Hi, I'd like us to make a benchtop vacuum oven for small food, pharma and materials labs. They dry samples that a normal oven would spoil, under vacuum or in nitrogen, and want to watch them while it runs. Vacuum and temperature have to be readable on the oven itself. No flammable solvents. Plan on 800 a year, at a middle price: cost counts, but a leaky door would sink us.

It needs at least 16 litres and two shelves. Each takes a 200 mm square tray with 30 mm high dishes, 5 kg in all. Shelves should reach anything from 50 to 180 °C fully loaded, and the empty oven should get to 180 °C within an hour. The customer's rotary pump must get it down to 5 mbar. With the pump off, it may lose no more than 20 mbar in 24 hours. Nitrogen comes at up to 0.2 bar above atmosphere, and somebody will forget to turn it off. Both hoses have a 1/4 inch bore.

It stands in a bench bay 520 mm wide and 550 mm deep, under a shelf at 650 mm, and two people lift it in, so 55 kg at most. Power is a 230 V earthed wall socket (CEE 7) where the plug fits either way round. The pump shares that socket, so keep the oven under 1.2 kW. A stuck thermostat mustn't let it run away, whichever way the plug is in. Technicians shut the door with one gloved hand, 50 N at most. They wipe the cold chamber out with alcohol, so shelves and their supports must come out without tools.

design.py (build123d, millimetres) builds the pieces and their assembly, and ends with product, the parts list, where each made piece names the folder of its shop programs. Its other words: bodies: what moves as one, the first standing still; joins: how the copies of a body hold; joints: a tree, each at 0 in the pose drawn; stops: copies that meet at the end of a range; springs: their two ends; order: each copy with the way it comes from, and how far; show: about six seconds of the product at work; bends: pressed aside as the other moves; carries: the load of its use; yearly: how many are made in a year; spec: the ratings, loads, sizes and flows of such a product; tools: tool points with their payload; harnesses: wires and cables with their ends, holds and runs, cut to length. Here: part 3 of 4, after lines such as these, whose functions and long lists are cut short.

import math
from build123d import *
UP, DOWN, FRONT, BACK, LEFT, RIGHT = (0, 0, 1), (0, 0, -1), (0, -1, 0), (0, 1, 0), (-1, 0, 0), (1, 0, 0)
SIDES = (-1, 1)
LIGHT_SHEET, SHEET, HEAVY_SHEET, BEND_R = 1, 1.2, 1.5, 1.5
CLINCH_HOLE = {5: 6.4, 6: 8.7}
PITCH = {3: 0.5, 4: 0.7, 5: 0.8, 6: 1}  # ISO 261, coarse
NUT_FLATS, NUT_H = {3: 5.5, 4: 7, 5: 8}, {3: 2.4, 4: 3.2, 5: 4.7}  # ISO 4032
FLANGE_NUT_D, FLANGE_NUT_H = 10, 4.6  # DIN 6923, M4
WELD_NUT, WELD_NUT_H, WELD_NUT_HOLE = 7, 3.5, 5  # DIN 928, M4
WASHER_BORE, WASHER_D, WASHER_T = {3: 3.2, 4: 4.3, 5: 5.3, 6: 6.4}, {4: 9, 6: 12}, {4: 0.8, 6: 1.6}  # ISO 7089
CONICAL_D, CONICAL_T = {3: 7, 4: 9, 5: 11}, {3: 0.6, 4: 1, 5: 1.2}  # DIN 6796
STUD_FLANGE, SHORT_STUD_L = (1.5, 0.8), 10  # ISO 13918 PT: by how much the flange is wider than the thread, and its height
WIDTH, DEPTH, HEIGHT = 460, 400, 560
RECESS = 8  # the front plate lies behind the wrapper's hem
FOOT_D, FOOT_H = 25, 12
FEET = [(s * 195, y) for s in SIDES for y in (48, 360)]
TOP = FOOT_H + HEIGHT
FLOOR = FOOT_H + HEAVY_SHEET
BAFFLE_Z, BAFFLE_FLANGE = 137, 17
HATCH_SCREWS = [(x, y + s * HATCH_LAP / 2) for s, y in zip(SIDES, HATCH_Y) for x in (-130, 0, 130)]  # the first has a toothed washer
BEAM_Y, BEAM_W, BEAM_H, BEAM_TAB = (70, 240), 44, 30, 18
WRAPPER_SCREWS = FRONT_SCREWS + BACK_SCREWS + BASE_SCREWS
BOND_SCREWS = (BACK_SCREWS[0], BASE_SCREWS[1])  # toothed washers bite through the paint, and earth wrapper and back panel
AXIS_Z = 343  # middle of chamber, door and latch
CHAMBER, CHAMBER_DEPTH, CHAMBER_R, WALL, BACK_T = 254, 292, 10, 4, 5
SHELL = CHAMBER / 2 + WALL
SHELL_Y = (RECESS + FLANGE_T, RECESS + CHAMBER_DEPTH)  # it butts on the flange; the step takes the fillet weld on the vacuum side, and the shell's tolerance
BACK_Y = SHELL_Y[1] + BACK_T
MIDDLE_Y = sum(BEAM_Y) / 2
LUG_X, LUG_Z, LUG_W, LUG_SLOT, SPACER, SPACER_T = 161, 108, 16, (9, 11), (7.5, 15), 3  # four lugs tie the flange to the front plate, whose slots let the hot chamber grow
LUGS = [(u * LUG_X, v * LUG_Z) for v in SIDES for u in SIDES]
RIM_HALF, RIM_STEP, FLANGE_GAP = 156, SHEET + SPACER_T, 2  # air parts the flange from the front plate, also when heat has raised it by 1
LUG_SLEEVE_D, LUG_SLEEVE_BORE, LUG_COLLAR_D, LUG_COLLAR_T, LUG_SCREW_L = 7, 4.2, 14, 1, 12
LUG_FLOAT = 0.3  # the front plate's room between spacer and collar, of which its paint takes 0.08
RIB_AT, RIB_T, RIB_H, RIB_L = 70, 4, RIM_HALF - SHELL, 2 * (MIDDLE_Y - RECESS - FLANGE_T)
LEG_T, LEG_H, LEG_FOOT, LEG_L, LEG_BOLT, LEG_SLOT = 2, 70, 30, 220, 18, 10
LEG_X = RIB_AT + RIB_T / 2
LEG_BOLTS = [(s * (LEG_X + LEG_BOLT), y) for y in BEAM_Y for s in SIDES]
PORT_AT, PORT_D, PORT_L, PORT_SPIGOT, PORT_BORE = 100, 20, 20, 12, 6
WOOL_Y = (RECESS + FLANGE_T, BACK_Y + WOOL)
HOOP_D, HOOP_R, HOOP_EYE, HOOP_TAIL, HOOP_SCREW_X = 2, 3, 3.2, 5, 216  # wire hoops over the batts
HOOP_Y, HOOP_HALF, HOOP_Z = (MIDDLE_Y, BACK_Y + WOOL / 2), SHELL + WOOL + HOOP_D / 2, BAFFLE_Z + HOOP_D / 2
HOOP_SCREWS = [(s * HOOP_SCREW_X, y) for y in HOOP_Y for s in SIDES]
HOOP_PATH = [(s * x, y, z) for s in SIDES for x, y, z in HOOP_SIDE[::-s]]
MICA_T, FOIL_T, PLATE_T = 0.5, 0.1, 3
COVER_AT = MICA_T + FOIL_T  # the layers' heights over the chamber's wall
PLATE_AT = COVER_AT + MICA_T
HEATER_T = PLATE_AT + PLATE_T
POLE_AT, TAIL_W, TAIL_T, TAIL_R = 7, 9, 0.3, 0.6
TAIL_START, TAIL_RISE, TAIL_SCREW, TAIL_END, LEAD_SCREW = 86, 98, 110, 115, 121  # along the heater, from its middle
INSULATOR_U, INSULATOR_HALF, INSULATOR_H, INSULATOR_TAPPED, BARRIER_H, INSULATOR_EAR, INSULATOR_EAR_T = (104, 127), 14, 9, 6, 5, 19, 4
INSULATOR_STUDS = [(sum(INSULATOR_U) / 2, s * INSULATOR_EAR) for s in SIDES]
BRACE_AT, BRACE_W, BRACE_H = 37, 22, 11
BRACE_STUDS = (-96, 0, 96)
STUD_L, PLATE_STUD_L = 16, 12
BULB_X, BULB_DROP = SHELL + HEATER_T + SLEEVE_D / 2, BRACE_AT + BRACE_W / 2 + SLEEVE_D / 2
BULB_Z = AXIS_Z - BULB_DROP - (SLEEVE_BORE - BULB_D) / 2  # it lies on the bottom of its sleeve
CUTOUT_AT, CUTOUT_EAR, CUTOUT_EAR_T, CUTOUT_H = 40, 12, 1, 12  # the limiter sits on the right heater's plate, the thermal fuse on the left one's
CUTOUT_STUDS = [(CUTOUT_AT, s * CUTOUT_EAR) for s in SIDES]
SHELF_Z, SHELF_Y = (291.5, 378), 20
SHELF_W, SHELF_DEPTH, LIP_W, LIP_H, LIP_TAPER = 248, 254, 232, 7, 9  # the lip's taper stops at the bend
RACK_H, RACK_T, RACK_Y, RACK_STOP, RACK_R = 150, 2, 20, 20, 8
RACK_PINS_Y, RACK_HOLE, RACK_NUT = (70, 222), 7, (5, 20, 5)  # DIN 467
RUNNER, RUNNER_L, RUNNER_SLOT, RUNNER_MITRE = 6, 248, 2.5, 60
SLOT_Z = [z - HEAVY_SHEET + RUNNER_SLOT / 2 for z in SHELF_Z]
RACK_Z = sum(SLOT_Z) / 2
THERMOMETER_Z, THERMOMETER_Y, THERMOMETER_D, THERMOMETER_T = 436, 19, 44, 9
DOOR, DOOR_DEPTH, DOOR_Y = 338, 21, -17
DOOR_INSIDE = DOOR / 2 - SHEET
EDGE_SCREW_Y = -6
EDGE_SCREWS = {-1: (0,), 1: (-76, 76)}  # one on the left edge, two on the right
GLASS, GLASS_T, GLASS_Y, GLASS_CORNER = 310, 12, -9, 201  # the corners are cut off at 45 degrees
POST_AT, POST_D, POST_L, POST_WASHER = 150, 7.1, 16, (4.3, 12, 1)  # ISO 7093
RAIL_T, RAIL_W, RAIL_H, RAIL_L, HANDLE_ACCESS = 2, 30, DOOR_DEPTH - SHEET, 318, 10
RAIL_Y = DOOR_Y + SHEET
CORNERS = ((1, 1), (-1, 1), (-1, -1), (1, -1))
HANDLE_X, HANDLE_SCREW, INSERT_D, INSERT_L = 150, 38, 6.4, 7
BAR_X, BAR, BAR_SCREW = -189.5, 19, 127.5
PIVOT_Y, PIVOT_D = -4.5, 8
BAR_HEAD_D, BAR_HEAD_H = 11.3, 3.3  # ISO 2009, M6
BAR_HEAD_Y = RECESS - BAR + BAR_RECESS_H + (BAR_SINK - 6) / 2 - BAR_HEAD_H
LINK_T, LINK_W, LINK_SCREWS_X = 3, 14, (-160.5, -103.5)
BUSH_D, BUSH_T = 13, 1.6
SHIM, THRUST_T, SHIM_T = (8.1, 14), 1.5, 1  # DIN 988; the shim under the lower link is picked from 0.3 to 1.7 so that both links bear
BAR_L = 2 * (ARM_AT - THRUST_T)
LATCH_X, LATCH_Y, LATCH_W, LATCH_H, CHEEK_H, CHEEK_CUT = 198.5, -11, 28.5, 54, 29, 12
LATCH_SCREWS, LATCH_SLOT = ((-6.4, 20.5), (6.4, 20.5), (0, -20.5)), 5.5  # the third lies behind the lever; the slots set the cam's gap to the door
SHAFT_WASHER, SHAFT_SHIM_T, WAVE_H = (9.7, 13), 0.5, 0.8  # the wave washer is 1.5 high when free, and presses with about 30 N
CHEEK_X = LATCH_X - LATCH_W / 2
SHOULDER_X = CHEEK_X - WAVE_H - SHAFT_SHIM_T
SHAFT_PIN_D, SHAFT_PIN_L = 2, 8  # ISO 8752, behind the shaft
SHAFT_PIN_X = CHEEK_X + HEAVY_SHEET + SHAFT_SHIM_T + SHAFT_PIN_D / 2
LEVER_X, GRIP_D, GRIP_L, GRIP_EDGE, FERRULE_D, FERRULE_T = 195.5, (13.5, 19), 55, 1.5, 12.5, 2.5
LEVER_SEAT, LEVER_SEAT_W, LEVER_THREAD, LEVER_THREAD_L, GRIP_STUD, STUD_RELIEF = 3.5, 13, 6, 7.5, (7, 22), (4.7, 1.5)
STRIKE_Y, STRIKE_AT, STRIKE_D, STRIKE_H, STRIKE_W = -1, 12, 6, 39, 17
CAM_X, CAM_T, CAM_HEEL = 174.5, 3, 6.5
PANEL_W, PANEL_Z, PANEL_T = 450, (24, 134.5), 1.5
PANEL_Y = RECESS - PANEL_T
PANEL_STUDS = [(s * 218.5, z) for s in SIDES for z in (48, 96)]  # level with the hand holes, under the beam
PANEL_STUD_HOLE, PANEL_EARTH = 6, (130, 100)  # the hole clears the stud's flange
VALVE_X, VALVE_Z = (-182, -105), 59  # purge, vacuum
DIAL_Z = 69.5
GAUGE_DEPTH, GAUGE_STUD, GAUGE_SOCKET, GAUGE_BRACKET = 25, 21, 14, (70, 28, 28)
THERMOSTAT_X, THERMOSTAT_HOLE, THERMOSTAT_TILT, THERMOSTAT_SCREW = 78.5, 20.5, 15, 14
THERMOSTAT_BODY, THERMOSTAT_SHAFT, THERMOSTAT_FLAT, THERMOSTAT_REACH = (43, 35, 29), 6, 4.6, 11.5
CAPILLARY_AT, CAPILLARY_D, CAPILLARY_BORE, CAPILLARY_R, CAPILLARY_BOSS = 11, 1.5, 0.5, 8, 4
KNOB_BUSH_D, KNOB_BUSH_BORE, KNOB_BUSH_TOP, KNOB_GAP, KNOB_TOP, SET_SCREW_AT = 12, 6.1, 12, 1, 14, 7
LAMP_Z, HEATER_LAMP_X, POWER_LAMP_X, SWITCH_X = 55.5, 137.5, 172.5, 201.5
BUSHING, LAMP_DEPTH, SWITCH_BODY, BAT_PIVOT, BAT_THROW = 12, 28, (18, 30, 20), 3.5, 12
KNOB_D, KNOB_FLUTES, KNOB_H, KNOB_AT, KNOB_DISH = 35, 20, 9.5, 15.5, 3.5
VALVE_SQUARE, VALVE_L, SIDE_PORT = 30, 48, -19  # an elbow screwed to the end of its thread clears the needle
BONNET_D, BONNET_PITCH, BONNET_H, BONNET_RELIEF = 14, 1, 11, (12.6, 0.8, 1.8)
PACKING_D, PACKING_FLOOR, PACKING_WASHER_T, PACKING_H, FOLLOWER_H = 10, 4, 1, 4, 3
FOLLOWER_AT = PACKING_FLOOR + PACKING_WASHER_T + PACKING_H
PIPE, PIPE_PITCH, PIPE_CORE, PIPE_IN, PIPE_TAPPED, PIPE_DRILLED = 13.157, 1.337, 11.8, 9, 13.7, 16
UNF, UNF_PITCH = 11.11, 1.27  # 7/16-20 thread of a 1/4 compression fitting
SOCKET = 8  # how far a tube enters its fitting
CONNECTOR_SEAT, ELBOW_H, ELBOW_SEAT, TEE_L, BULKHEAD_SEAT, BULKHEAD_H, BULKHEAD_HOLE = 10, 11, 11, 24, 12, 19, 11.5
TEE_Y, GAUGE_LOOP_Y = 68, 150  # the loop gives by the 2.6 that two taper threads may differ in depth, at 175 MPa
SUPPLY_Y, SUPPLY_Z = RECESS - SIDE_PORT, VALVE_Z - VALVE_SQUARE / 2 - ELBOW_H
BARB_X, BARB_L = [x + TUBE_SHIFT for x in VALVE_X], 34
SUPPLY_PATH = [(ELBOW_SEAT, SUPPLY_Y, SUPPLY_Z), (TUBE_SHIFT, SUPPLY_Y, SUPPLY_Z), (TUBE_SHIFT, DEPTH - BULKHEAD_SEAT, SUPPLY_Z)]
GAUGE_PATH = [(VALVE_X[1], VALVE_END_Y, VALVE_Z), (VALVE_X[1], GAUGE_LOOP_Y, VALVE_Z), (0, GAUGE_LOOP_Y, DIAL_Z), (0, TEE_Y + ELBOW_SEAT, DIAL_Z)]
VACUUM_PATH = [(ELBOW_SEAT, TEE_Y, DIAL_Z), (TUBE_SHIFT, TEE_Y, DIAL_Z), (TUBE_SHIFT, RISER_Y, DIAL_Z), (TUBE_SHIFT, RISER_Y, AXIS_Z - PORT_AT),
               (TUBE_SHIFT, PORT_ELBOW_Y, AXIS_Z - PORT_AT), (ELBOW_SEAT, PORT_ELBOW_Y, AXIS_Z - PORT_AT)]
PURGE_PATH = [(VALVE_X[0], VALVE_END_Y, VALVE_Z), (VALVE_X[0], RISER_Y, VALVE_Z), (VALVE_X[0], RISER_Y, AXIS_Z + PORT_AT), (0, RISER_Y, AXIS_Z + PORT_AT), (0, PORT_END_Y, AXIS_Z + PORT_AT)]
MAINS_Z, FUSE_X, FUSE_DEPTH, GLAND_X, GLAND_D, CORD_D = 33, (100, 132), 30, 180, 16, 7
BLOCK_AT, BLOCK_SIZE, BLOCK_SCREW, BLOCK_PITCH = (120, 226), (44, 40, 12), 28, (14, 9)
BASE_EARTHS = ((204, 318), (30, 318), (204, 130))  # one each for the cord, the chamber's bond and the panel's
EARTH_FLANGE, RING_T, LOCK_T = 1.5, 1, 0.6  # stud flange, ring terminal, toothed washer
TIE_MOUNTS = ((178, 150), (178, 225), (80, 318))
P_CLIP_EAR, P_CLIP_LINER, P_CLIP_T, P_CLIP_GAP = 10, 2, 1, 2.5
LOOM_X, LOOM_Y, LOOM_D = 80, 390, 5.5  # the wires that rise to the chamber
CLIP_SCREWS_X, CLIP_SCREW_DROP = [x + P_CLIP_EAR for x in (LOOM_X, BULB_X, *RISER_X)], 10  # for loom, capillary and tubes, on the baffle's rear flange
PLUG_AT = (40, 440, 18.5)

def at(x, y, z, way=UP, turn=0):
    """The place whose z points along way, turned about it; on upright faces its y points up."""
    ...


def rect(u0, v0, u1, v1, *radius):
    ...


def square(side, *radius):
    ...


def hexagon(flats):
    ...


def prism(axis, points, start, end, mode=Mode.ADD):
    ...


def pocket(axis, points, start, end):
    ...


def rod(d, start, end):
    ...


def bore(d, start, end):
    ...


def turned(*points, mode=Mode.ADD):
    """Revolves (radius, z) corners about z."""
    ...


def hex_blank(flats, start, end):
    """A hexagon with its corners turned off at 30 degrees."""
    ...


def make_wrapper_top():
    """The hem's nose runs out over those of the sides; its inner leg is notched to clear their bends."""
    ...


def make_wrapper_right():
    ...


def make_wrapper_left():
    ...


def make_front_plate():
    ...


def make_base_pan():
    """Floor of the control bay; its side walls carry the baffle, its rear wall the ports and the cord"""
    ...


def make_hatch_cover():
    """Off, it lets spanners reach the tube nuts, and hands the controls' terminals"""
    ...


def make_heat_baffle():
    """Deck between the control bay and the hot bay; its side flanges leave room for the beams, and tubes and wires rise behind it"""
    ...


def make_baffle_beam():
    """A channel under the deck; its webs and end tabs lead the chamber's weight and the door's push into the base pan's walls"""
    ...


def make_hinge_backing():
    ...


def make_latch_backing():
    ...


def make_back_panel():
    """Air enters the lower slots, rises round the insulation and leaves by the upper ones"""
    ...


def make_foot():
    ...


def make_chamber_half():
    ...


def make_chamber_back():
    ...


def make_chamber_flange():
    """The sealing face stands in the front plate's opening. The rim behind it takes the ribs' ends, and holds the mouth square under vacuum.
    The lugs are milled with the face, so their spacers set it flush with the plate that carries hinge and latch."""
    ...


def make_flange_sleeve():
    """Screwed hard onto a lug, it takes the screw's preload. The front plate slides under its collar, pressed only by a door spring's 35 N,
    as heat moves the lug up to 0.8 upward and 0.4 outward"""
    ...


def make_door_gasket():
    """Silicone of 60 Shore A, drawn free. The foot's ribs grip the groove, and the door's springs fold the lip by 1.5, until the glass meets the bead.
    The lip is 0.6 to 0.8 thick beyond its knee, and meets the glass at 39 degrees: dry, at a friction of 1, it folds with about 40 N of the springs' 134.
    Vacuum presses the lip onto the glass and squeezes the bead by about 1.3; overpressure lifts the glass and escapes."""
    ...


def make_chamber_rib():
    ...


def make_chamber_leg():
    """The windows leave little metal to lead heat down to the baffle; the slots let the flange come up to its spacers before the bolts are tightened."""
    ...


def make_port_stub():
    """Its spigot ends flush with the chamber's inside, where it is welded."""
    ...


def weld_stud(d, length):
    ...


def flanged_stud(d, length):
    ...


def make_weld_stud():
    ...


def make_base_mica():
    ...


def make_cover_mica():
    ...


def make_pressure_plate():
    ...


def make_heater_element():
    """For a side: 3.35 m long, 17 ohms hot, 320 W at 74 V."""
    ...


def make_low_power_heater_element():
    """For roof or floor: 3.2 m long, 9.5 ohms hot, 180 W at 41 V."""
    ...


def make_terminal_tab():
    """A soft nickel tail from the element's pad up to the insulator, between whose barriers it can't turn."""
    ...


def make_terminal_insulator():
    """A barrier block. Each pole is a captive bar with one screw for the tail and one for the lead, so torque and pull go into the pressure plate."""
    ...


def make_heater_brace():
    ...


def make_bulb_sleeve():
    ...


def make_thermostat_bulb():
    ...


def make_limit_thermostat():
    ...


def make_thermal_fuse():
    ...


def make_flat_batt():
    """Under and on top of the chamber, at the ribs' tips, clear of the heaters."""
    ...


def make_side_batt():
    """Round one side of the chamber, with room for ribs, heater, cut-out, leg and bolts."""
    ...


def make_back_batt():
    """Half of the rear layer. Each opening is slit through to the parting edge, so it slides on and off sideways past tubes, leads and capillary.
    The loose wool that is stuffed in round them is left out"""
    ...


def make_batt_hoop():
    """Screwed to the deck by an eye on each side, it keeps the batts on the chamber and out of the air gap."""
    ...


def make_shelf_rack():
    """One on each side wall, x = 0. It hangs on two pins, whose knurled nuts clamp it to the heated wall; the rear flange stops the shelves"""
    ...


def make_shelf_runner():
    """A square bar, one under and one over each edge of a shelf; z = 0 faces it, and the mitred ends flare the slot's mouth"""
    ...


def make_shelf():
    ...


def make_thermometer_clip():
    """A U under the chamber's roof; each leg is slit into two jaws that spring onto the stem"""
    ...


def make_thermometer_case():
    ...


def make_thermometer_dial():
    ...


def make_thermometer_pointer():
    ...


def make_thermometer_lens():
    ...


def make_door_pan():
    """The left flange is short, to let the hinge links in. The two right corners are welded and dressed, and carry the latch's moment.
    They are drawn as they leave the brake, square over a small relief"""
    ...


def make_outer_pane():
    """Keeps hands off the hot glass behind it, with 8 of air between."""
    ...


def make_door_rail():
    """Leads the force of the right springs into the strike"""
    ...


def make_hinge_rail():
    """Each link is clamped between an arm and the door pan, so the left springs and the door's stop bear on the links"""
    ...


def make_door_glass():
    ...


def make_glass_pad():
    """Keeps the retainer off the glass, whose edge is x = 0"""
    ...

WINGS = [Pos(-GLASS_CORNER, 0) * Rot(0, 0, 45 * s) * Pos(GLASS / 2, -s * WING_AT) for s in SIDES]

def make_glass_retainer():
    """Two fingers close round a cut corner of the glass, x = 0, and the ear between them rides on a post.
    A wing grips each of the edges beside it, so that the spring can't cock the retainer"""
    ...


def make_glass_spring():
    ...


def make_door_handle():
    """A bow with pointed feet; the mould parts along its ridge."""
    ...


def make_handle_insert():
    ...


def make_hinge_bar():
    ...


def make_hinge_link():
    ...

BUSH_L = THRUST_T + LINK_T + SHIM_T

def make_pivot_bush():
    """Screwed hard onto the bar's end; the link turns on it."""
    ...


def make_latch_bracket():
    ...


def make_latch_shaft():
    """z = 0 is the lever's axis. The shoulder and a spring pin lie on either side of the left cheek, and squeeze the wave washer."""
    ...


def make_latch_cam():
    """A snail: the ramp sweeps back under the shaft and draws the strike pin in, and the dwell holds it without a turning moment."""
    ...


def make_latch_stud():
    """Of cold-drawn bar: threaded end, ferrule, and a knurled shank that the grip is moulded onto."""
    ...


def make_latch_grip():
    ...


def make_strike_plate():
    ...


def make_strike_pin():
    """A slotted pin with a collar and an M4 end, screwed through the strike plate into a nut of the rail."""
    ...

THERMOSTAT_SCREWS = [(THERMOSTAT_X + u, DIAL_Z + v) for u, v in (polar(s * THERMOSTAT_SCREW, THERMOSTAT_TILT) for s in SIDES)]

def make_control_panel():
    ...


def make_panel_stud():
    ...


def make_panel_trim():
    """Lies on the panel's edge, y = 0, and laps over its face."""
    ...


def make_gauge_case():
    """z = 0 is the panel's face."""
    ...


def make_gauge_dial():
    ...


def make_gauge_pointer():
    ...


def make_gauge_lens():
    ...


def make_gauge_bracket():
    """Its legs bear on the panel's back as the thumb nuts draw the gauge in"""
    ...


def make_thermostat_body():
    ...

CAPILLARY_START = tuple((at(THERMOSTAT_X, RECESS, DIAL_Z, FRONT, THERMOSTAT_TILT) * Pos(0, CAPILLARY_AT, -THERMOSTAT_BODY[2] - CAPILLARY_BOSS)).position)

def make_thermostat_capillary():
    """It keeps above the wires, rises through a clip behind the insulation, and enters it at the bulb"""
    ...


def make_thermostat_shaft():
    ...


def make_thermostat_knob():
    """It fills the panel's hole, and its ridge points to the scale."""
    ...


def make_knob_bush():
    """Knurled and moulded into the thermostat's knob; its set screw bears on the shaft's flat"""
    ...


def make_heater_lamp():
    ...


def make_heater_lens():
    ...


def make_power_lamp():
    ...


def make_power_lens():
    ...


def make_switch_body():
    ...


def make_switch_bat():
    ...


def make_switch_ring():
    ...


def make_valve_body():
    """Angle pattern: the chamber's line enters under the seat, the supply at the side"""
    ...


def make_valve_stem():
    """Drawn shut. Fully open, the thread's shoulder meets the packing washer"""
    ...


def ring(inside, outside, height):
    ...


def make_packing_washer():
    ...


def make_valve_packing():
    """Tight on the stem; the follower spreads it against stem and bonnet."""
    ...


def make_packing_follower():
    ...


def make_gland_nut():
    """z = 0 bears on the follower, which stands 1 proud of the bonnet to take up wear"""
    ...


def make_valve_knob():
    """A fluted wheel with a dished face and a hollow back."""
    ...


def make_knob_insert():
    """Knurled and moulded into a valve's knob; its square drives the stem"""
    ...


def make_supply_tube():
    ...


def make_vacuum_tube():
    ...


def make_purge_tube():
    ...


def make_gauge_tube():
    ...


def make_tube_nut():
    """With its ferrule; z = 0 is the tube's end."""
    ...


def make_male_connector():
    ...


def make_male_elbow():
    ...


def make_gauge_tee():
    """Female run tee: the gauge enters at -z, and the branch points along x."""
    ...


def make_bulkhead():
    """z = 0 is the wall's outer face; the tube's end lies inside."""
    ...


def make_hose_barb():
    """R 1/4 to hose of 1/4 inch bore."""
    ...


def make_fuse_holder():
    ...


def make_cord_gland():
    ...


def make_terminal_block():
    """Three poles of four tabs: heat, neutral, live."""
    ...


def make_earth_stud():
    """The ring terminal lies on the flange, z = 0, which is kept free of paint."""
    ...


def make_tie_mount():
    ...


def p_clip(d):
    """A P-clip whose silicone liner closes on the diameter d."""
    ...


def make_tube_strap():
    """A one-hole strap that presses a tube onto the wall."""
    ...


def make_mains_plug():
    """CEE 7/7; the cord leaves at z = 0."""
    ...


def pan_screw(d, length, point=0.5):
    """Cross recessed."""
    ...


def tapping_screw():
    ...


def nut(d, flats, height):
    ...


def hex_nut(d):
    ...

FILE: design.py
def washer(d):
    return ring(WASHER_BORE[d], WASHER_D[d], WASHER_T[d])


def conical_washer(d):
    """Drawn pressed flat; it keeps a joint tight through the heat's cycles."""
    return ring(WASHER_BORE[d], CONICAL_D[d], CONICAL_T[d])


def toothed_washer(d):
    return ring(WASHER_BORE[d], 2 * d, LOCK_T)


def clinch_nut(d, outside, height):
    with BuildPart() as part:
        rod(outside, 0, height)
        rod(CLINCH_HOLE[d], -0.9, 0)
        bore(d, -0.9, height)
    return part.part


def make_rail_nut():
    with BuildPart() as part:
        prism("z", square(WELD_NUT, 0.5), 0, WELD_NUT_H)
        bore(4, 0, WELD_NUT_H)
    return part.part


def make_bar_screw():
    """Slotted and countersunk, M6 x 25."""
    r = BAR_HEAD_D / 2
    with BuildPart() as part:
        turned((0, -25), (2.4, -25), (3, -24.4), (3, -BAR_HEAD_H), (r, r - 3 - BAR_HEAD_H), (r, 0), (0, 0))
        pocket("z", rect(-r, -0.8, r, 0.8), -1.3, 0)
    return part.part


def make_flange_screw():
    """Button head, M4."""
    with BuildPart() as part:
        turned((0, -LUG_SCREW_L), (1.5, -LUG_SCREW_L), (2, 0.5 - LUG_SCREW_L), (2, 0), (3.8, 0), (3.8, 2.2, 1.9), (0, 2.2))
        pocket("z", hexagon(2.5), 0.6, 2.2)
    return part.part


def make_leg_bolt():
    with BuildPart() as part:
        hex_blank(10, 0, 4)
        rod(6, -12, 0)
    return part.part


def make_panel_nut():
    with BuildPart() as part:
        hex_blank(NUT_FLATS[4], 0, FLANGE_NUT_H)
        turned((0, 0), (FLANGE_NUT_D / 2, 0), (FLANGE_NUT_D / 2, 0.8), (0, FLANGE_NUT_H / 2))
        bore(4, 0, FLANGE_NUT_H)
    return part.part


def make_thumb_nut():
    with BuildPart() as part:
        turned((2, 0), (4, 0), (4, 5.2), (8, 5.2), (8, 9.2), (2, 9.2))
    return part.part


def make_set_screw():
    with BuildPart() as part:
        rod(3, -6, 0)
        chamfer(part.edges().sort_by(Axis.Z)[0], 0.35)
        pocket("z", hexagon(1.5), -2, 0)
    return part.part


def make_shaft_pin():
    return ring(0.6 * SHAFT_PIN_D, SHAFT_PIN_D, SHAFT_PIN_L)


# Places that several copies share

OUTWARD, UPWARD = {-1: LEFT, 1: RIGHT}, {-1: DOWN, 1: UP}
VALVES = [at(x, RECESS, VALVE_Z, FRONT) for x in VALVE_X]
SUPPLY_ELBOWS = [at(x, SUPPLY_Y, VALVE_Z - VALVE_SQUARE / 2, DOWN) for x in VALVE_X]
CHAMBER_ELBOW = at(0, BACK_Y + PORT_L, AXIS_Z - PORT_AT, BACK, 180)
ELBOW_END = at(ELBOW_SEAT, 0, ELBOW_H, RIGHT)
TEE = at(0, TEE_Y, DIAL_Z, BACK, 180)
CONNECTORS = [at(x, RECESS + VALVE_L, VALVE_Z, BACK) for x in VALVE_X] + [at(0, BACK_Y + PORT_L, AXIS_Z + PORT_AT, BACK)]
BULKHEADS = [at(x, DEPTH, SUPPLY_Z, FRONT) for x in BARB_X]
SUPPLY_ENDS = [end for elbow, bulkhead in zip(SUPPLY_ELBOWS, BULKHEADS) for end in (elbow * ELBOW_END, bulkhead * Pos(0, 0, BULKHEAD_SEAT))]
TUBE_ENDS = {
    "Gauge tube-1": (CONNECTORS[1] * Pos(0, 0, CONNECTOR_SEAT), TEE * Pos(0, 0, ELBOW_SEAT)),
    "Vacuum tube-1": (TEE * at(ELBOW_SEAT, 0, 0, RIGHT), CHAMBER_ELBOW * ELBOW_END),
    "Purge tube-1": (CONNECTORS[0] * Pos(0, 0, CONNECTOR_SEAT), CONNECTORS[2] * Pos(0, 0, CONNECTOR_SEAT)),
}
WALLS = [Pos(0, MIDDLE_Y, AXIS_Z) * Rot(0, a, 0) * at(0, 0, SHELL, UP, 90) for a in (-90, 90, 0, 180)]  # left, right, roof, floor
POLES = [wall * Pos(0, s * POLE_AT, 0) for wall in WALLS for s in SIDES]
TERMINAL_SEATS = [pole * Pos(u, 0, HEATER_T + INSULATOR_H + t) for u, t in ((TAIL_SCREW, TAIL_T), (LEAD_SCREW, RING_T)) for pole in POLES]
BRACES = [wall * Pos(0, s * BRACE_AT, HEATER_T) for wall in WALLS for s in SIDES]
WALL_STUDS = [brace * Pos(u, 0, -HEATER_T) for brace in BRACES for u in BRACE_STUDS]
STUD_SEATS = [stud * Pos(0, 0, HEATER_T + SHEET) for stud in WALL_STUDS]
THERMAL_FUSE, LIMITER = (wall * Pos(CUTOUT_AT, 0, HEATER_T) for wall in WALLS[:2])
PLATE_EARS = [(wall * Pos(*spot, PLATE_AT), t) for walls, spots, t in ((WALLS, INSULATOR_STUDS, INSULATOR_EAR_T), (WALLS[:2], CUTOUT_STUDS, CUTOUT_EAR_T)) for wall in walls for spot in spots]
PLATE_SEATS = [stud * Pos(0, 0, PLATE_T + t) for stud, t in PLATE_EARS]
CHAMBER_EARTH = at(0, BACK_Y, AXIS_Z, BACK)
LUG_SEATS = [at(u, RECESS, AXIS_Z + v, FRONT) for u, v in LUGS]
RACKS = [Pos(0, 0, RACK_Z) * Rot(0, a, 0) * Pos(CHAMBER / 2, 0, 0) for a in (0, 180)]  # right, left
RACK_PINS = [rack * at(0, y, 0, LEFT) for rack in RACKS for y in RACK_PINS_Y]
HATCH_SEATS = [at(x, y, FOOT_H - LIGHT_SHEET, DOWN) for x, y in HATCH_SCREWS]
GLASS_CORNERS = [at(0, GLASS_Y, AXIS_Z, FRONT, 45 + 90 * k) * Pos(GLASS_CORNER, 0, 0) for k in range(4)]
POSTS = [at(u * POST_AT, RAIL_Y, AXIS_Z + v * POST_AT, BACK) for u, v in CORNERS]
PIVOTS = [at(BAR_X, PIVOT_Y, AXIS_Z + s * BAR_L / 2, UPWARD[s]) for s in SIDES]
LINK_SCREWS = [at(x, PIVOT_Y, AXIS_Z + s * DOOR / 2, UPWARD[s]) for s in SIDES for x in LINK_SCREWS_X]
RAIL_SCREWS = [at(s * DOOR / 2, EDGE_SCREW_Y, AXIS_Z + v, OUTWARD[s]) for s in SIDES for v in EDGE_SCREWS[s]]
STRIKE_SCREWS = [at(DOOR / 2, STRIKE_Y, AXIS_Z - s * STRIKE_AT, RIGHT) for s in SIDES]
RAIL_NUTS = [place * at(0, 0, -SHEET - RAIL_T - t, DOWN) for places, t in ((LINK_SCREWS, LINK_T), (RAIL_SCREWS + STRIKE_SCREWS, 0)) for place in places]

LEVER = at(LEVER_X, LATCH_Y, AXIS_Z - LEVER_SEAT, DOWN)
PANEL_FIXINGS = [at(x, RECESS, z, BACK) for x, z in PANEL_STUDS]
GAUGE = at(0, PANEL_Y, DIAL_Z, FRONT)
THERMOSTAT = at(THERMOSTAT_X, RECESS, DIAL_Z, FRONT)
THERMOMETER = at(0, THERMOMETER_Y + THERMOMETER_T, THERMOMETER_Z, FRONT)
HEATER_LAMP, POWER_LAMP, SWITCH = (at(x, PANEL_Y, LAMP_Z, FRONT) for x in (HEATER_LAMP_X, POWER_LAMP_X, SWITCH_X))
FUSE_HOLDERS = [at(x, DEPTH, MAINS_Z, BACK) for x in FUSE_X]
EARTH_STUDS = [at(x, y, FLOOR + EARTH_FLANGE) for x, y in BASE_EARTHS] + [at(PANEL_EARTH[0], RECESS + EARTH_FLANGE, PANEL_EARTH[1], BACK)]
BLOCK = at(*BLOCK_AT, FLOOR)
WIRE_CLIP, CAPILLARY_CLIP, *TUBE_STRAPS = (at(x, WOOL_Y[1], BAFFLE_Z - CLIP_SCREW_DROP, BACK) for x in CLIP_SCREWS_X)
SHELF_MIDDLE = SHELF_Y + SHELF_DEPTH / 2
RUNNERS = [at(s * (CHAMBER / 2 - RACK_T - RUNNER / 2), SHELF_MIDDLE, z + v * RUNNER_SLOT / 2, UPWARD[-v]) for s in (1, -1) for z in SLOT_Z for v in SIDES]


def both_sides(y):
    """A piece about the chamber's axis, and its copy turned over."""
    return [Pos(0, y, AXIS_Z) * Rot(0, a, 0) for a in (0, 180)]


def each(piece, places, lift=0):
    return [place * Pos(0, 0, lift) * piece for place in places]


if __name__ == "__main__":
    knob = make_valve_knob()
    assembly = Compound(children=[
        at(0, 0, FOOT_H) * make_base_pan(),  # Base pan-1
        at(0, 0, BAFFLE_Z) * make_heat_baffle(),  # Heat baffle-1
        *each(make_baffle_beam(), [at(0, y, BAFFLE_Z - SHEET) for y in BEAM_Y]),  # Baffle beam
        *each(clinch_nut(6, 11, 4), [at(x, y, BAFFLE_Z - SHEET - HEAVY_SHEET, DOWN) for x, y in LEG_BOLTS]),  # Beam nut
        at(0, RECESS, 0, FRONT) * make_front_plate(),  # Front plate-1
        at(BAR_X, RECESS + SHEET, AXIS_Z, FRONT) * make_hinge_backing(),  # Hinge backing-1
        at(LATCH_X, RECESS + SHEET, AXIS_Z, FRONT) * make_latch_backing(),  # Latch backing-1
        at(0, DEPTH, 0, BACK) * make_back_panel(),  # Back panel-1
        at(0, 0, TOP) * make_wrapper_top(),  # Wrapper top-1
        at(-WIDTH / 2, 0, FOOT_H) * make_wrapper_left(),  # Wrapper left-1
        at(WIDTH / 2, 0, FOOT_H) * make_wrapper_right(),  # Wrapper right-1
        *each(toothed_washer(4), [at(s * WIDTH / 2, *spot, OUTWARD[s]) for s in SIDES for spot in BOND_SCREWS] + HATCH_SEATS[:1]),  # Bond washer
        *each(tapping_screw(), [at(s * (WIDTH / 2 + LOCK_T * (spot in BOND_SCREWS)), *spot, OUTWARD[s]) for s in SIDES for spot in WRAPPER_SCREWS]),  # Wrapper screw
        at(0, 0, FOOT_H) * make_hatch_cover(),  # Hatch cover-1
        *each(tapping_screw(), [HATCH_SEATS[0] * Pos(0, 0, LOCK_T)] + HATCH_SEATS[1:]),  # Hatch screw
        *each(make_foot(), [at(x, y, FOOT_H, DOWN) for x, y in FEET]),  # Foot
        *each(pan_screw(5, 12), [at(x, y, FOOT_H / 2, DOWN) for x, y in FEET]),  # Foot screw
        *each(clinch_nut(5, 8.7, 2), [at(x, y, FLOOR) for x, y in FEET]),  # Foot nut

        *each(make_chamber_half(), both_sides(SHELL_Y[0])),  # Chamber half
        at(0, SHELL_Y[1], AXIS_Z, BACK) * make_chamber_back(),  # Chamber back-1
        at(0, RECESS, AXIS_Z, FRONT) * make_chamber_flange(),  # Chamber flange-1
        *each(ring(*SPACER, SPACER_T), LUG_SEATS, -RIM_STEP),  # Flange spacer
        *each(make_flange_sleeve(), LUG_SEATS, -RIM_STEP),  # Flange sleeve
        *each(make_flange_screw(), LUG_SEATS, LUG_FLOAT + LUG_COLLAR_T),  # Flange screw
        at(0, RECESS, AXIS_Z, FRONT) * make_door_gasket(),  # Door gasket-1
        *each(make_chamber_rib(), [wall * Pos(0, s * RIB_AT, 0) for wall in WALLS for s in SIDES]),  # Chamber rib
        *each(make_chamber_leg(), [at(s * LEG_X, MIDDLE_Y, BAFFLE_Z, UP, 90 - 90 * s) for s in SIDES]),  # Chamber leg
        *each(washer(6), [at(x, y, BAFFLE_Z + LEG_T) for x, y in LEG_BOLTS]),  # Leg washer
        *each(make_leg_bolt(), [at(x, y, BAFFLE_Z + LEG_T) for x, y in LEG_BOLTS], WASHER_T[6]),  # Leg bolt
        *each(make_port_stub(), [at(0, BACK_Y, AXIS_Z + s * PORT_AT, BACK) for s in SIDES]),  # Port stub
        *each(make_weld_stud(), WALL_STUDS + [CHAMBER_EARTH]),  # Weld stud
        *each(conical_washer(5), STUD_SEATS),  # Brace washer
        *each(hex_nut(5), [seat * Pos(0, 0, CONICAL_T[5]) for seat in STUD_SEATS] + [CHAMBER_EARTH * Pos(0, 0, STUD_FLANGE[1] + RING_T + LOCK_T)]),  # Stud nut
        *each(make_base_mica(), WALLS),  # Base mica
        *each(make_heater_element(), WALLS[:2], MICA_T),  # Heater element
        *each(make_low_power_heater_element(), WALLS[2:], MICA_T),  # Low power heater element
        *each(make_cover_mica(), WALLS, COVER_AT),  # Cover mica
        *each(make_pressure_plate(), WALLS, PLATE_AT),  # Pressure plate
        *each(weld_stud(3, PLATE_STUD_L), [stud for stud, _ in PLATE_EARS]),  # Plate stud
        *each(conical_washer(3), PLATE_SEATS),  # Plate washer
        *each(hex_nut(3), PLATE_SEATS, CONICAL_T[3]),  # Plate nut
        *each(make_terminal_insulator(), WALLS, HEATER_T),  # Terminal insulator
        *each(make_terminal_tab(), POLES, COVER_AT),  # Terminal tab
        *each(conical_washer(4), TERMINAL_SEATS),  # Terminal washer
        *each(pan_screw(4, 6), TERMINAL_SEATS, CONICAL_T[4]),  # Terminal screw
        *each(make_heater_brace(), BRACES),  # Heater brace
        at(BULB_X, MIDDLE_Y, AXIS_Z - BULB_DROP, BACK) * make_bulb_sleeve(),  # Bulb sleeve-1
        at(BULB_X, MIDDLE_Y, BULB_Z, BACK) * make_thermostat_bulb(),  # Thermostat bulb-1
        LIMITER * make_limit_thermostat(),  # Limit thermostat-1
        THERMAL_FUSE * make_thermal_fuse(),  # Thermal fuse-1
        *each(make_flat_batt(), both_sides(WOOL_Y[0])),  # Flat batt
        *each(make_side_batt(), both_sides(WOOL_Y[0])),  # Side batt
        *each(make_back_batt(), both_sides(BACK_Y)),  # Back batt
        *each(make_batt_hoop(), [Pos(0, y, 0) * Pos(HOOP_PATH[0]) for y in HOOP_Y]),  # Batt hoop
        *each(tapping_screw(), [at(x, y, BAFFLE_Z + HOOP_D) for x, y in HOOP_SCREWS]),  # Hoop screw

        *each(make_shelf_rack(), RACKS),  # Shelf rack
        *each(flanged_stud(5, SHORT_STUD_L), RACK_PINS),  # Rack pin
        *each(ring(*RACK_NUT), RACK_PINS, RACK_T),  # Rack nut
        *each(make_shelf_runner(), RUNNERS),  # Shelf runner
        *each(make_shelf(), [at(0, SHELF_MIDDLE, z) for z in SHELF_Z]),  # Shelf
        at(0, THERMOMETER_Y + THERMOMETER_T, AXIS_Z + CHAMBER / 2) * make_thermometer_clip(),  # Thermometer clip-1
        THERMOMETER * make_thermometer_case(),  # Thermometer case-1
        THERMOMETER * make_thermometer_dial(),  # Thermometer dial-1
        THERMOMETER * Rot(0, 0, 228) * make_thermometer_pointer(),  # Thermometer pointer-1
        THERMOMETER * make_thermometer_lens(),  # Thermometer lens-1

        at(0, DOOR_Y, AXIS_Z, FRONT) * make_door_pan(),  # Door pan-1
        at(0, DOOR_Y, AXIS_Z, FRONT) * make_outer_pane(),  # Outer pane-1
        at(DOOR_INSIDE, RAIL_Y, AXIS_Z) * make_door_rail(),  # Door rail-1
        at(-DOOR_INSIDE, RAIL_Y, AXIS_Z, DOWN, 180) * make_hinge_rail(),  # Hinge rail-1
        *each(make_rail_nut(), RAIL_NUTS),  # Rail nut
        *each(pan_screw(4, 8), RAIL_SCREWS),  # Rail screw
        *each(ring(4, POST_D, POST_L), POSTS),  # Spring post
        *each(make_glass_spring(), POSTS, RAIL_T),  # Glass spring
        *each(ring(*POST_WASHER), POSTS, POST_L),  # Post washer
        *each(pan_screw(4, 8), POSTS, POST_L + POST_WASHER[2]),  # Post screw
        at(0, GLASS_Y, AXIS_Z, FRONT) * make_door_glass(),  # Door glass-1
        *each(make_glass_pad(), [corner * place for corner in GLASS_CORNERS for place in (Pos(), *WINGS)]),  # Glass pad
        *each(make_glass_retainer(), GLASS_CORNERS),  # Glass retainer
        at(HANDLE_X, DOOR_Y, AXIS_Z, FRONT) * make_door_handle(),  # Door handle-1
        *each(make_handle_insert(), [at(HANDLE_X, DOOR_Y, AXIS_Z + s * HANDLE_SCREW, FRONT) for s in SIDES]),  # Handle insert
        *each(pan_screw(4, 6), [at(HANDLE_X, RAIL_Y, AXIS_Z + s * HANDLE_SCREW, BACK) for s in SIDES]),  # Handle screw

        at(BAR_X, RECESS - BAR, AXIS_Z, FRONT) * make_hinge_bar(),  # Hinge bar-1
        *each(make_bar_screw(), [at(BAR_X, BAR_HEAD_Y, AXIS_Z + s * BAR_SCREW, FRONT, a) for s, a in zip(SIDES, (-45, 22))]),  # Bar screw
        PIVOTS[1] * ring(*SHIM, THRUST_T),  # Thrust washer-1
        PIVOTS[0] * Pos(0, 0, THRUST_T + LINK_T) * ring(*SHIM, SHIM_T),  # Pivot shim-1
        *each(make_hinge_link(), PIVOTS, THRUST_T),  # Hinge link
        *each(make_pivot_bush(), PIVOTS),  # Pivot bush
        *each(pan_screw(4, 16), PIVOTS, BUSH_L + BUSH_T),  # Pivot screw
        *each(washer(4), LINK_SCREWS),  # Link washer
        *each(pan_screw(4, 12), LINK_SCREWS, WASHER_T[4]),  # Link screw

        at(LATCH_X, RECESS, AXIS_Z, FRONT) * make_latch_bracket(),  # Latch bracket-1
        *each(pan_screw(4, 8), [at(LATCH_X + u, RECESS - HEAVY_SHEET, AXIS_Z + v, FRONT, 45) for u, v in LATCH_SCREWS]),  # Latch screw
        at(LEVER_X, LATCH_Y, AXIS_Z, RIGHT) * make_latch_shaft(),  # Latch shaft-1
        at(CAM_X, LATCH_Y, AXIS_Z, RIGHT) * make_latch_cam(),  # Latch cam-1
        at(SHAFT_PIN_X, LATCH_Y, AXIS_Z, BACK) * make_shaft_pin(),  # Shaft pin-1
        *each(ring(*SHAFT_WASHER, SHAFT_SHIM_T), [at(x, LATCH_Y, AXIS_Z, RIGHT) for x in (SHOULDER_X, CHEEK_X + HEAVY_SHEET)]),  # Shaft shim
        at(CHEEK_X, LATCH_Y, AXIS_Z, LEFT) * ring(*SHAFT_WASHER, WAVE_H),  # Wave washer-1
        LEVER * make_latch_stud(),  # Latch stud-1
        LEVER * Pos(0, 0, FERRULE_T) * make_latch_grip(),  # Latch grip-1
        at(DOOR / 2, STRIKE_Y, AXIS_Z, RIGHT) * make_strike_plate(),  # Strike plate-1
        STRIKE_SCREWS[1] * Pos(0, 0, HEAVY_SHEET) * make_strike_pin(),  # Strike pin-1
        STRIKE_SCREWS[0] * Pos(0, 0, HEAVY_SHEET) * pan_screw(4, 10),  # Strike screw-1

        at(0, RECESS, 0, FRONT) * make_control_panel(),  # Control panel-1
        *each(make_panel_trim(), [at(0, RECESS, z, FRONT, a) for z, a in zip(PANEL_Z, (180, 0))]),  # Panel trim
        *each(make_panel_stud(), PANEL_FIXINGS),  # Panel stud
        *each(make_panel_nut(), PANEL_FIXINGS, SHEET),  # Panel nut
        GAUGE * make_gauge_case(),  # Gauge case-1
        GAUGE * make_gauge_dial(),  # Gauge dial-1
        GAUGE * Rot(0, 0, 225) * make_gauge_pointer(),  # Gauge pointer-1
        GAUGE * make_gauge_lens(),  # Gauge lens-1
        at(0, RECESS, DIAL_Z, BACK) * make_gauge_bracket(),  # Gauge bracket-1
        *each(make_thumb_nut(), [at(0, RECESS + GAUGE_BRACKET[2], DIAL_Z + s * GAUGE_STUD, BACK) for s in SIDES]),  # Thumb nut
        THERMOSTAT * Rot(0, 0, THERMOSTAT_TILT) * make_thermostat_body(),  # Thermostat body-1
        THERMOSTAT * make_thermostat_shaft(),  # Thermostat shaft-1
        Pos(CAPILLARY_START) * make_thermostat_capillary(),  # Thermostat capillary-1
        THERMOSTAT * make_thermostat_knob(),  # Thermostat knob-1
        THERMOSTAT * make_knob_bush(),  # Knob bush-1
        THERMOSTAT * at(0, THERMOSTAT_SHAFT / 2 - THERMOSTAT_FLAT - 6, SET_SCREW_AT, FRONT) * make_set_screw(),  # Set screw-1
        *each(pan_screw(4, 6), [at(x, PANEL_Y, z, FRONT) for x, z in THERMOSTAT_SCREWS]),  # Thermostat screw
        HEATER_LAMP * make_heater_lamp(),  # Heater lamp-1
        HEATER_LAMP * make_heater_lens(),  # Heater lens-1
        POWER_LAMP * make_power_lamp(),  # Power lamp-1
        POWER_LAMP * make_power_lens(),  # Power lens-1
        SWITCH * make_switch_body(),  # Switch body-1
        SWITCH * Pos(0, 0, BAT_PIVOT) * Rot(BAT_THROW, 0, 0) * make_switch_bat(),  # Switch bat-1
        SWITCH * make_switch_ring(),  # Switch ring-1

        *each(make_valve_body(), VALVES),  # Valve body
        *each(make_valve_stem(), VALVES),  # Valve stem
        *each(make_packing_washer(), VALVES, PACKING_FLOOR),  # Packing washer
        *each(make_valve_packing(), VALVES, FOLLOWER_AT - PACKING_H),  # Valve packing
        *each(make_packing_follower(), VALVES, FOLLOWER_AT),  # Packing follower
        *each(nut(BONNET_D, 17, 3), VALVES, PANEL_T),  # Valve nut
        *each(make_gland_nut(), VALVES, FOLLOWER_AT + FOLLOWER_H),  # Gland nut
        VALVES[0] * Pos(0, 0, KNOB_AT) * knob,  # Purge knob-1
        VALVES[1] * Pos(0, 0, KNOB_AT) * knob,  # Vacuum knob-1
        *each(make_knob_insert(), VALVES, KNOB_AT),  # Knob insert
        *each(pan_screw(3, 8), VALVES, KNOB_AT + KNOB_H - KNOB_DISH),  # Knob screw
        *each(make_male_elbow(), SUPPLY_ELBOWS),  # Male elbow
        CHAMBER_ELBOW * make_male_elbow(),  # Chamber elbow-1
        *each(make_male_connector(), CONNECTORS),  # Male connector
        TEE * make_gauge_tee(),  # Gauge tee-1
        *each(make_bulkhead(), BULKHEADS),  # Bulkhead
        *each(nut(UNF, 16, 4), BULKHEADS, HEAVY_SHEET),  # Bulkhead nut
        *each(make_hose_barb(), [at(x, DEPTH + BULKHEAD_H, SUPPLY_Z, BACK) for x in BARB_X]),  # Hose barb
        *each(make_supply_tube(), [Pos(x, 0, 0) * Pos(SUPPLY_PATH[0]) for x in VALVE_X]),  # Supply tube
        *each(make_tube_nut(), SUPPLY_ENDS),  # Brass tube nut
        Pos(GAUGE_PATH[0]) * make_gauge_tube(),  # Gauge tube-1
        Pos(VACUUM_PATH[0]) * make_vacuum_tube(),  # Vacuum tube-1
        Pos(PURGE_PATH[0]) * make_purge_tube(),  # Purge tube-1
        *each(make_tube_nut(), [end for ends in TUBE_ENDS.values() for end in ends]),  # Tube nut

        *each(make_fuse_holder(), FUSE_HOLDERS),  # Fuse holder
        *each(nut(BUSHING, 15, 3), [place * Rot(180, 0, 0) for place in [HEATER_LAMP, POWER_LAMP] + FUSE_HOLDERS], HEAVY_SHEET),  # Bushing nut
        at(GLAND_X, DEPTH, MAINS_Z, BACK) * make_cord_gland(),  # Cord gland-1
        at(GLAND_X, DEPTH - HEAVY_SHEET, MAINS_Z, FRONT) * nut(GLAND_D, 20, 4),  # Cord gland nut-1
        at(*PLUG_AT, LEFT) * make_mains_plug(),  # Mains plug-1
        BLOCK * make_terminal_block(),  # Terminal block-1
        *each(pan_screw(4, 12), [at(BLOCK_AT[0] + s * BLOCK_SCREW, BLOCK_AT[1], FOOT_H, DOWN) for s in SIDES]),  # Block screw
        *each(hex_nut(4), [at(BLOCK_AT[0] + s * BLOCK_SCREW, BLOCK_AT[1], FLOOR + 4) for s in SIDES]),  # Block nut

        *each(make_earth_stud(), EARTH_STUDS),  # Earth stud
        *each(toothed_washer(4), EARTH_STUDS, RING_T),  # Earth lock washer
        *each(hex_nut(4), EARTH_STUDS, RING_T + LOCK_T),  # Earth nut
        CHAMBER_EARTH * Pos(0, 0, STUD_FLANGE[1] + RING_T) * toothed_washer(5),  # Chamber lock washer-1
        *each(make_tie_mount(), [at(x, y, FLOOR) for x, y in TIE_MOUNTS]),  # Tie mount
        WIRE_CLIP * p_clip(LOOM_D),  # Wire clip-1
        CAPILLARY_CLIP * p_clip(CAPILLARY_D),  # Capillary clip-1
        *each(make_tube_strap(), TUBE_STRAPS),  # Tube strap
        *each(tapping_screw(), [WIRE_CLIP, CAPILLARY_CLIP, *TUBE_STRAPS], P_CLIP_T),  # Clip screw
    ])


def copies(name, *numbers):
    """copies("Foot", 4) gives Foot-1 to Foot-4; with two numbers, from the first to the second."""
    first, last = numbers if len(numbers) == 2 else (1, numbers[0])
    return [f"{name}-{k}" for k in range(first, last + 1)]


def made(folder, material, finish, *threads, **more):
    return {"folder": folder, "material": material, "finish": finish, **({"threads": list(threads)} if threads else {}), **more}


def unit(name, material, finish, grams, *threads):
    return {"bought": name, "material": material, "finish": finish, "grams": grams, **({"threads": list(threads)} if threads else {})}


def standard(name, finish="stainless steel"):
    return {"bought": name, "finish": finish}


def thread(is_male, d, pitch, start, end):
    """start and end are points, or heights on the piece's z."""
    start, end = (list(p) if isinstance(p, tuple) else [0, 0, p] for p in (start, end))
    return {"male": is_male, "d": d, "pitch": pitch, "from": start, "to": end}


def male(*sizes):
    return thread(True, *sizes)


def female(*sizes):
    return thread(False, *sizes)


def put(names, way=None, travel=30):
    return {"put": [names] if isinstance(names, str) else names, **({"from": list(way), "travel": travel} if way else {})}


def led_in(names, *moves):
    """Put in by several moves, given from its place outward."""
    return {**put(names), "path": [list(move) for move in moves]}


def group(name, *steps):
    return {"group": name, "steps": list(steps)}


def point(place, x=0, y=0, z=0):
    return [round(v, 2) for v in (place * Pos(x, y, z)).position]


STEEL, MILD_STEEL, STAINLESS, TURNED_STAINLESS = "steel DC01", "mild steel S235", "stainless steel 304", "stainless steel 303"
ALUMINIUM, EXTRUSION, BRASS, BAKELITE, SILICONE, PTFE = "aluminium 5052-H32", "aluminium 6063-T6", "brass C360", "bakelite", "silicone", "PTFE"
SPRING_STRIP, MICA, NICHROME, PURE_NICKEL, COPPER = "stainless spring steel 301", "mica sheet", "nichrome", "nickel alloy 200", "copper"
BEIGE, GREY, BLACK, BRIGHT, WOOL_LOOK, MICA_LOOK = "#d6c6ae paint", "#c6c1b5 paint", "#141416 plastic", "stainless steel", "#e3cf7a felt", "#b9b09a mica"
GAUGE_UNIT = "Bourdon vacuum gauge 0-30 inHg, flush case, R 1/4 back"
THERMOMETER_UNIT = "bimetal dial thermometer 0-250 C, dial 44, stem 4 x 125"
THERMOSTAT_UNIT = "capillary thermostat 40-220 C, 250 V 16 A, sensor 6 x 120"
SWITCH_UNIT = "two-pole toggle switch 250 V 10 A, bushing 12"
RED_LAMP, AMBER_LAMP = "neon pilot lamp 230 V 0.3 W, red", "neon pilot lamp 230 V 0.3 W, amber"
TOOTHED_WASHER = unit("toothed lock washer DIN 6797 A 4.3", "spring steel", "zinc steel", 0.2)
CONICAL_WASHER = {d: unit(f"conical spring washer DIN 6796 {d}, A2", STAINLESS, BRIGHT, grams) for d, grams in ((3, 0.15), (4, 0.4), (5, 0.7))}
ELBOW_THREADS = male(PIPE, PIPE_PITCH, 3, -PIPE_IN), male(UNF, UNF_PITCH, (9, 0, ELBOW_H), (ELBOW_SEAT + SOCKET, 0, ELBOW_H))
GAUGE_THREAD = PANEL_Y - TEE_Y + TEE_L

PIECES = {
    "Base pan": made("base_pan", STEEL, BEIGE),
    "Heat baffle": made("heat_baffle", STEEL, BEIGE),
    "Baffle beam": made("baffle_beam", STEEL, BEIGE),
    "Beam nut": standard("CLINCH M6", "zinc steel"),
    "Front plate": made("front_plate", STEEL, BEIGE),
    "Hinge backing": made("hinge_backing", MILD_STEEL, BEIGE),
    "Latch backing": made("latch_backing", MILD_STEEL, BEIGE),
    "Back panel": made("back_panel", STEEL, BEIGE),
    "Wrapper top": made("wrapper_top", STEEL, BEIGE),
    "Wrapper left": made("wrapper_left", STEEL, BEIGE),
    "Wrapper right": made("wrapper_right", STEEL, BEIGE),
    "Bond washer": TOOTHED_WASHER,
    "Wrapper screw": standard("TAPPING 4.2x9.5", "zinc steel"),
    "Hatch cover": made("hatch_cover", STEEL, BEIGE),
    "Hatch screw": standard("TAPPING 4.2x9.5", "zinc steel"),
    "Foot": unit("screw-on rubber foot 25 x 12 with steel washer", "rubber", "black rubber", 7),
    "Foot screw": standard("ISO7045 M5x12", "zinc steel"),
    "Foot nut": standard("CLINCH M5", "zinc steel"),

    "Chamber half": made("chamber_half", STAINLESS, BRIGHT),
    "Chamber back": made("chamber_back", STAINLESS, BRIGHT),
    "Chamber flange": made("chamber_flange", STAINLESS, BRIGHT),
    "Flange spacer": unit("steatite spacer 15 x 7.5 x 3", "ceramic", "#e8e4da ceramic", 1.1),
    "Flange sleeve": made("flange_sleeve", TURNED_STAINLESS, BRIGHT),
    "Flange screw": standard(f"ISO7380 M4x{LUG_SCREW_L}"),
    "Door gasket": made("door_gasket", SILICONE, "#8c3b2a rubber"),
    "Chamber rib": made("chamber_rib", STAINLESS, BRIGHT),
    "Chamber leg": made("chamber_leg", STAINLESS, BRIGHT),
    "Leg washer": standard("ISO7089 M6"),
    "Leg bolt": standard("ISO4017 M6x12"),
    "Port stub": made("port_stub", STAINLESS, BRIGHT, female(PIPE, PIPE_PITCH, PORT_L, PORT_L - PIPE_TAPPED)),
    "Weld stud": unit("weld stud ISO 13918 PT M5 x 16, A2", STAINLESS, BRIGHT, 2, male(5, PITCH[5], 1, STUD_L)),
    "Brace washer": CONICAL_WASHER[5],
    "Stud nut": standard("ISO4032 M5"),
    "Base mica": made("base_mica", MICA, MICA_LOOK),
    "Heater element": made("heater_element", NICHROME, BRIGHT),
    "Low power heater element": made("low_power_heater_element", NICHROME, BRIGHT),
    "Cover mica": made("cover_mica", MICA, MICA_LOOK),
    "Pressure plate": made("pressure_plate", ALUMINIUM, "aluminium"),
    "Plate stud": standard("STUD M3x12"),
    "Plate washer": CONICAL_WASHER[3],
    "Plate nut": standard("ISO4032 M3"),
    "Terminal insulator": unit("steatite barrier terminal block, 2 poles of 2 screws M4, nickel-plated steel bars, 400 V 16 A, 450 C", "ceramic", "#e8e4da ceramic", 25,
                               *[female(4, PITCH[4], (u, s * POLE_AT, INSULATOR_H), (u, s * POLE_AT, INSULATOR_H - INSULATOR_TAPPED)) for u in (TAIL_SCREW, LEAD_SCREW) for s in SIDES]),
    "Terminal tab": made("terminal_tab", PURE_NICKEL, "nickel"),
    "Terminal washer": CONICAL_WASHER[4],
    "Terminal screw": standard("ISO7045 M4x6"),
    "Heater brace": made("heater_brace", STAINLESS, BRIGHT),
    "Bulb sleeve": made("bulb_sleeve", STAINLESS, BRIGHT),
    "Thermostat bulb": unit(THERMOSTAT_UNIT, "copper", "copper", 14),
    "Limit thermostat": unit("ceramic disc limit thermostat, opens at 250 C, 250 V 10 A", "ceramic", "#e8e4da ceramic", 9),
    "Thermal fuse": unit("one-shot ceramic thermal fuse 280 C, 250 V 10 A", "ceramic", "#e8e4da ceramic", 9),
    "Flat batt": unit("die-cut glass wool batt 144 x 286 x 50, 48 kg/m3", "glass wool", WOOL_LOOK, 100),
    "Side batt": unit("die-cut glass wool batt 412 x 286 x 75 with returns, 48 kg/m3", "glass wool", WOOL_LOOK, 510),
    "Back batt": unit("die-cut glass wool batt 412 x 206 x 75, 48 kg/m3", "glass wool", WOOL_LOOK, 300),
    "Batt hoop": made("batt_hoop", STAINLESS, BRIGHT),
    "Hoop screw": standard("TAPPING 4.2x9.5", "zinc steel"),

    "Shelf rack": made("shelf_rack", ALUMINIUM, "aluminium"),
    "Rack pin": unit("weld stud ISO 13918 PT M5 x 10, A2", STAINLESS, BRIGHT, 1.4, male(5, PITCH[5], 1, SHORT_STUD_L)),
    "Rack nut": unit("flat knurled nut DIN 467 M5, A4", "stainless steel 316", BRIGHT, 10, female(5, PITCH[5], 0, RACK_NUT[2])),
    "Shelf runner": made("shelf_runner", EXTRUSION, "aluminium"),
    "Shelf": made("shelf", ALUMINIUM, "aluminium"),
    "Thermometer clip": made("thermometer_clip", SPRING_STRIP, BRIGHT, flexible=True),
    "Thermometer case": unit(THERMOMETER_UNIT, STAINLESS, BRIGHT, 30),
    "Thermometer dial": unit(THERMOMETER_UNIT, "aluminium", "white paint", 2),
    "Thermometer pointer": unit(THERMOMETER_UNIT, "aluminium", "black paint", 0.2),
    "Thermometer lens": unit(THERMOMETER_UNIT, "glass", "clear", 4),

    "Door pan": made("door_pan", STEEL, BEIGE),
    "Outer pane": unit("tempered glass 250 x 250 x 4, corners rounded, edges ground", "glass", "clear", 620),
    "Door rail": made("door_rail", MILD_STEEL, "zinc steel"),
    "Hinge rail": made("hinge_rail", MILD_STEEL, "zinc steel"),
    "Rail nut": unit("square weld nut DIN 928 M4, steel, plated with its rail", MILD_STEEL, "zinc steel", 1, female(4, PITCH[4], 0, WELD_NUT_H)),
    "Rail screw": standard("ISO7045 M4x8"),
    "Spring post": standard("STANDOFF M4x16"),
    "Glass spring": made("glass_spring", STAINLESS, BRIGHT),
    "Post washer": unit("large washer ISO 7093 4, A2", STAINLESS, BRIGHT, 0.8),
    "Post screw": standard("ISO7045 M4x8"),
    "Door glass": unit("tempered glass 310 x 310 x 12, corners cut, edges ground", "glass", "clear", 2840),
    "Glass pad": made("glass_pad", SILICONE, "#8c3b2a rubber"),
    "Glass retainer": made("glass_retainer", STAINLESS, BRIGHT),
    "Door handle": made("door_handle", BAKELITE, BLACK),
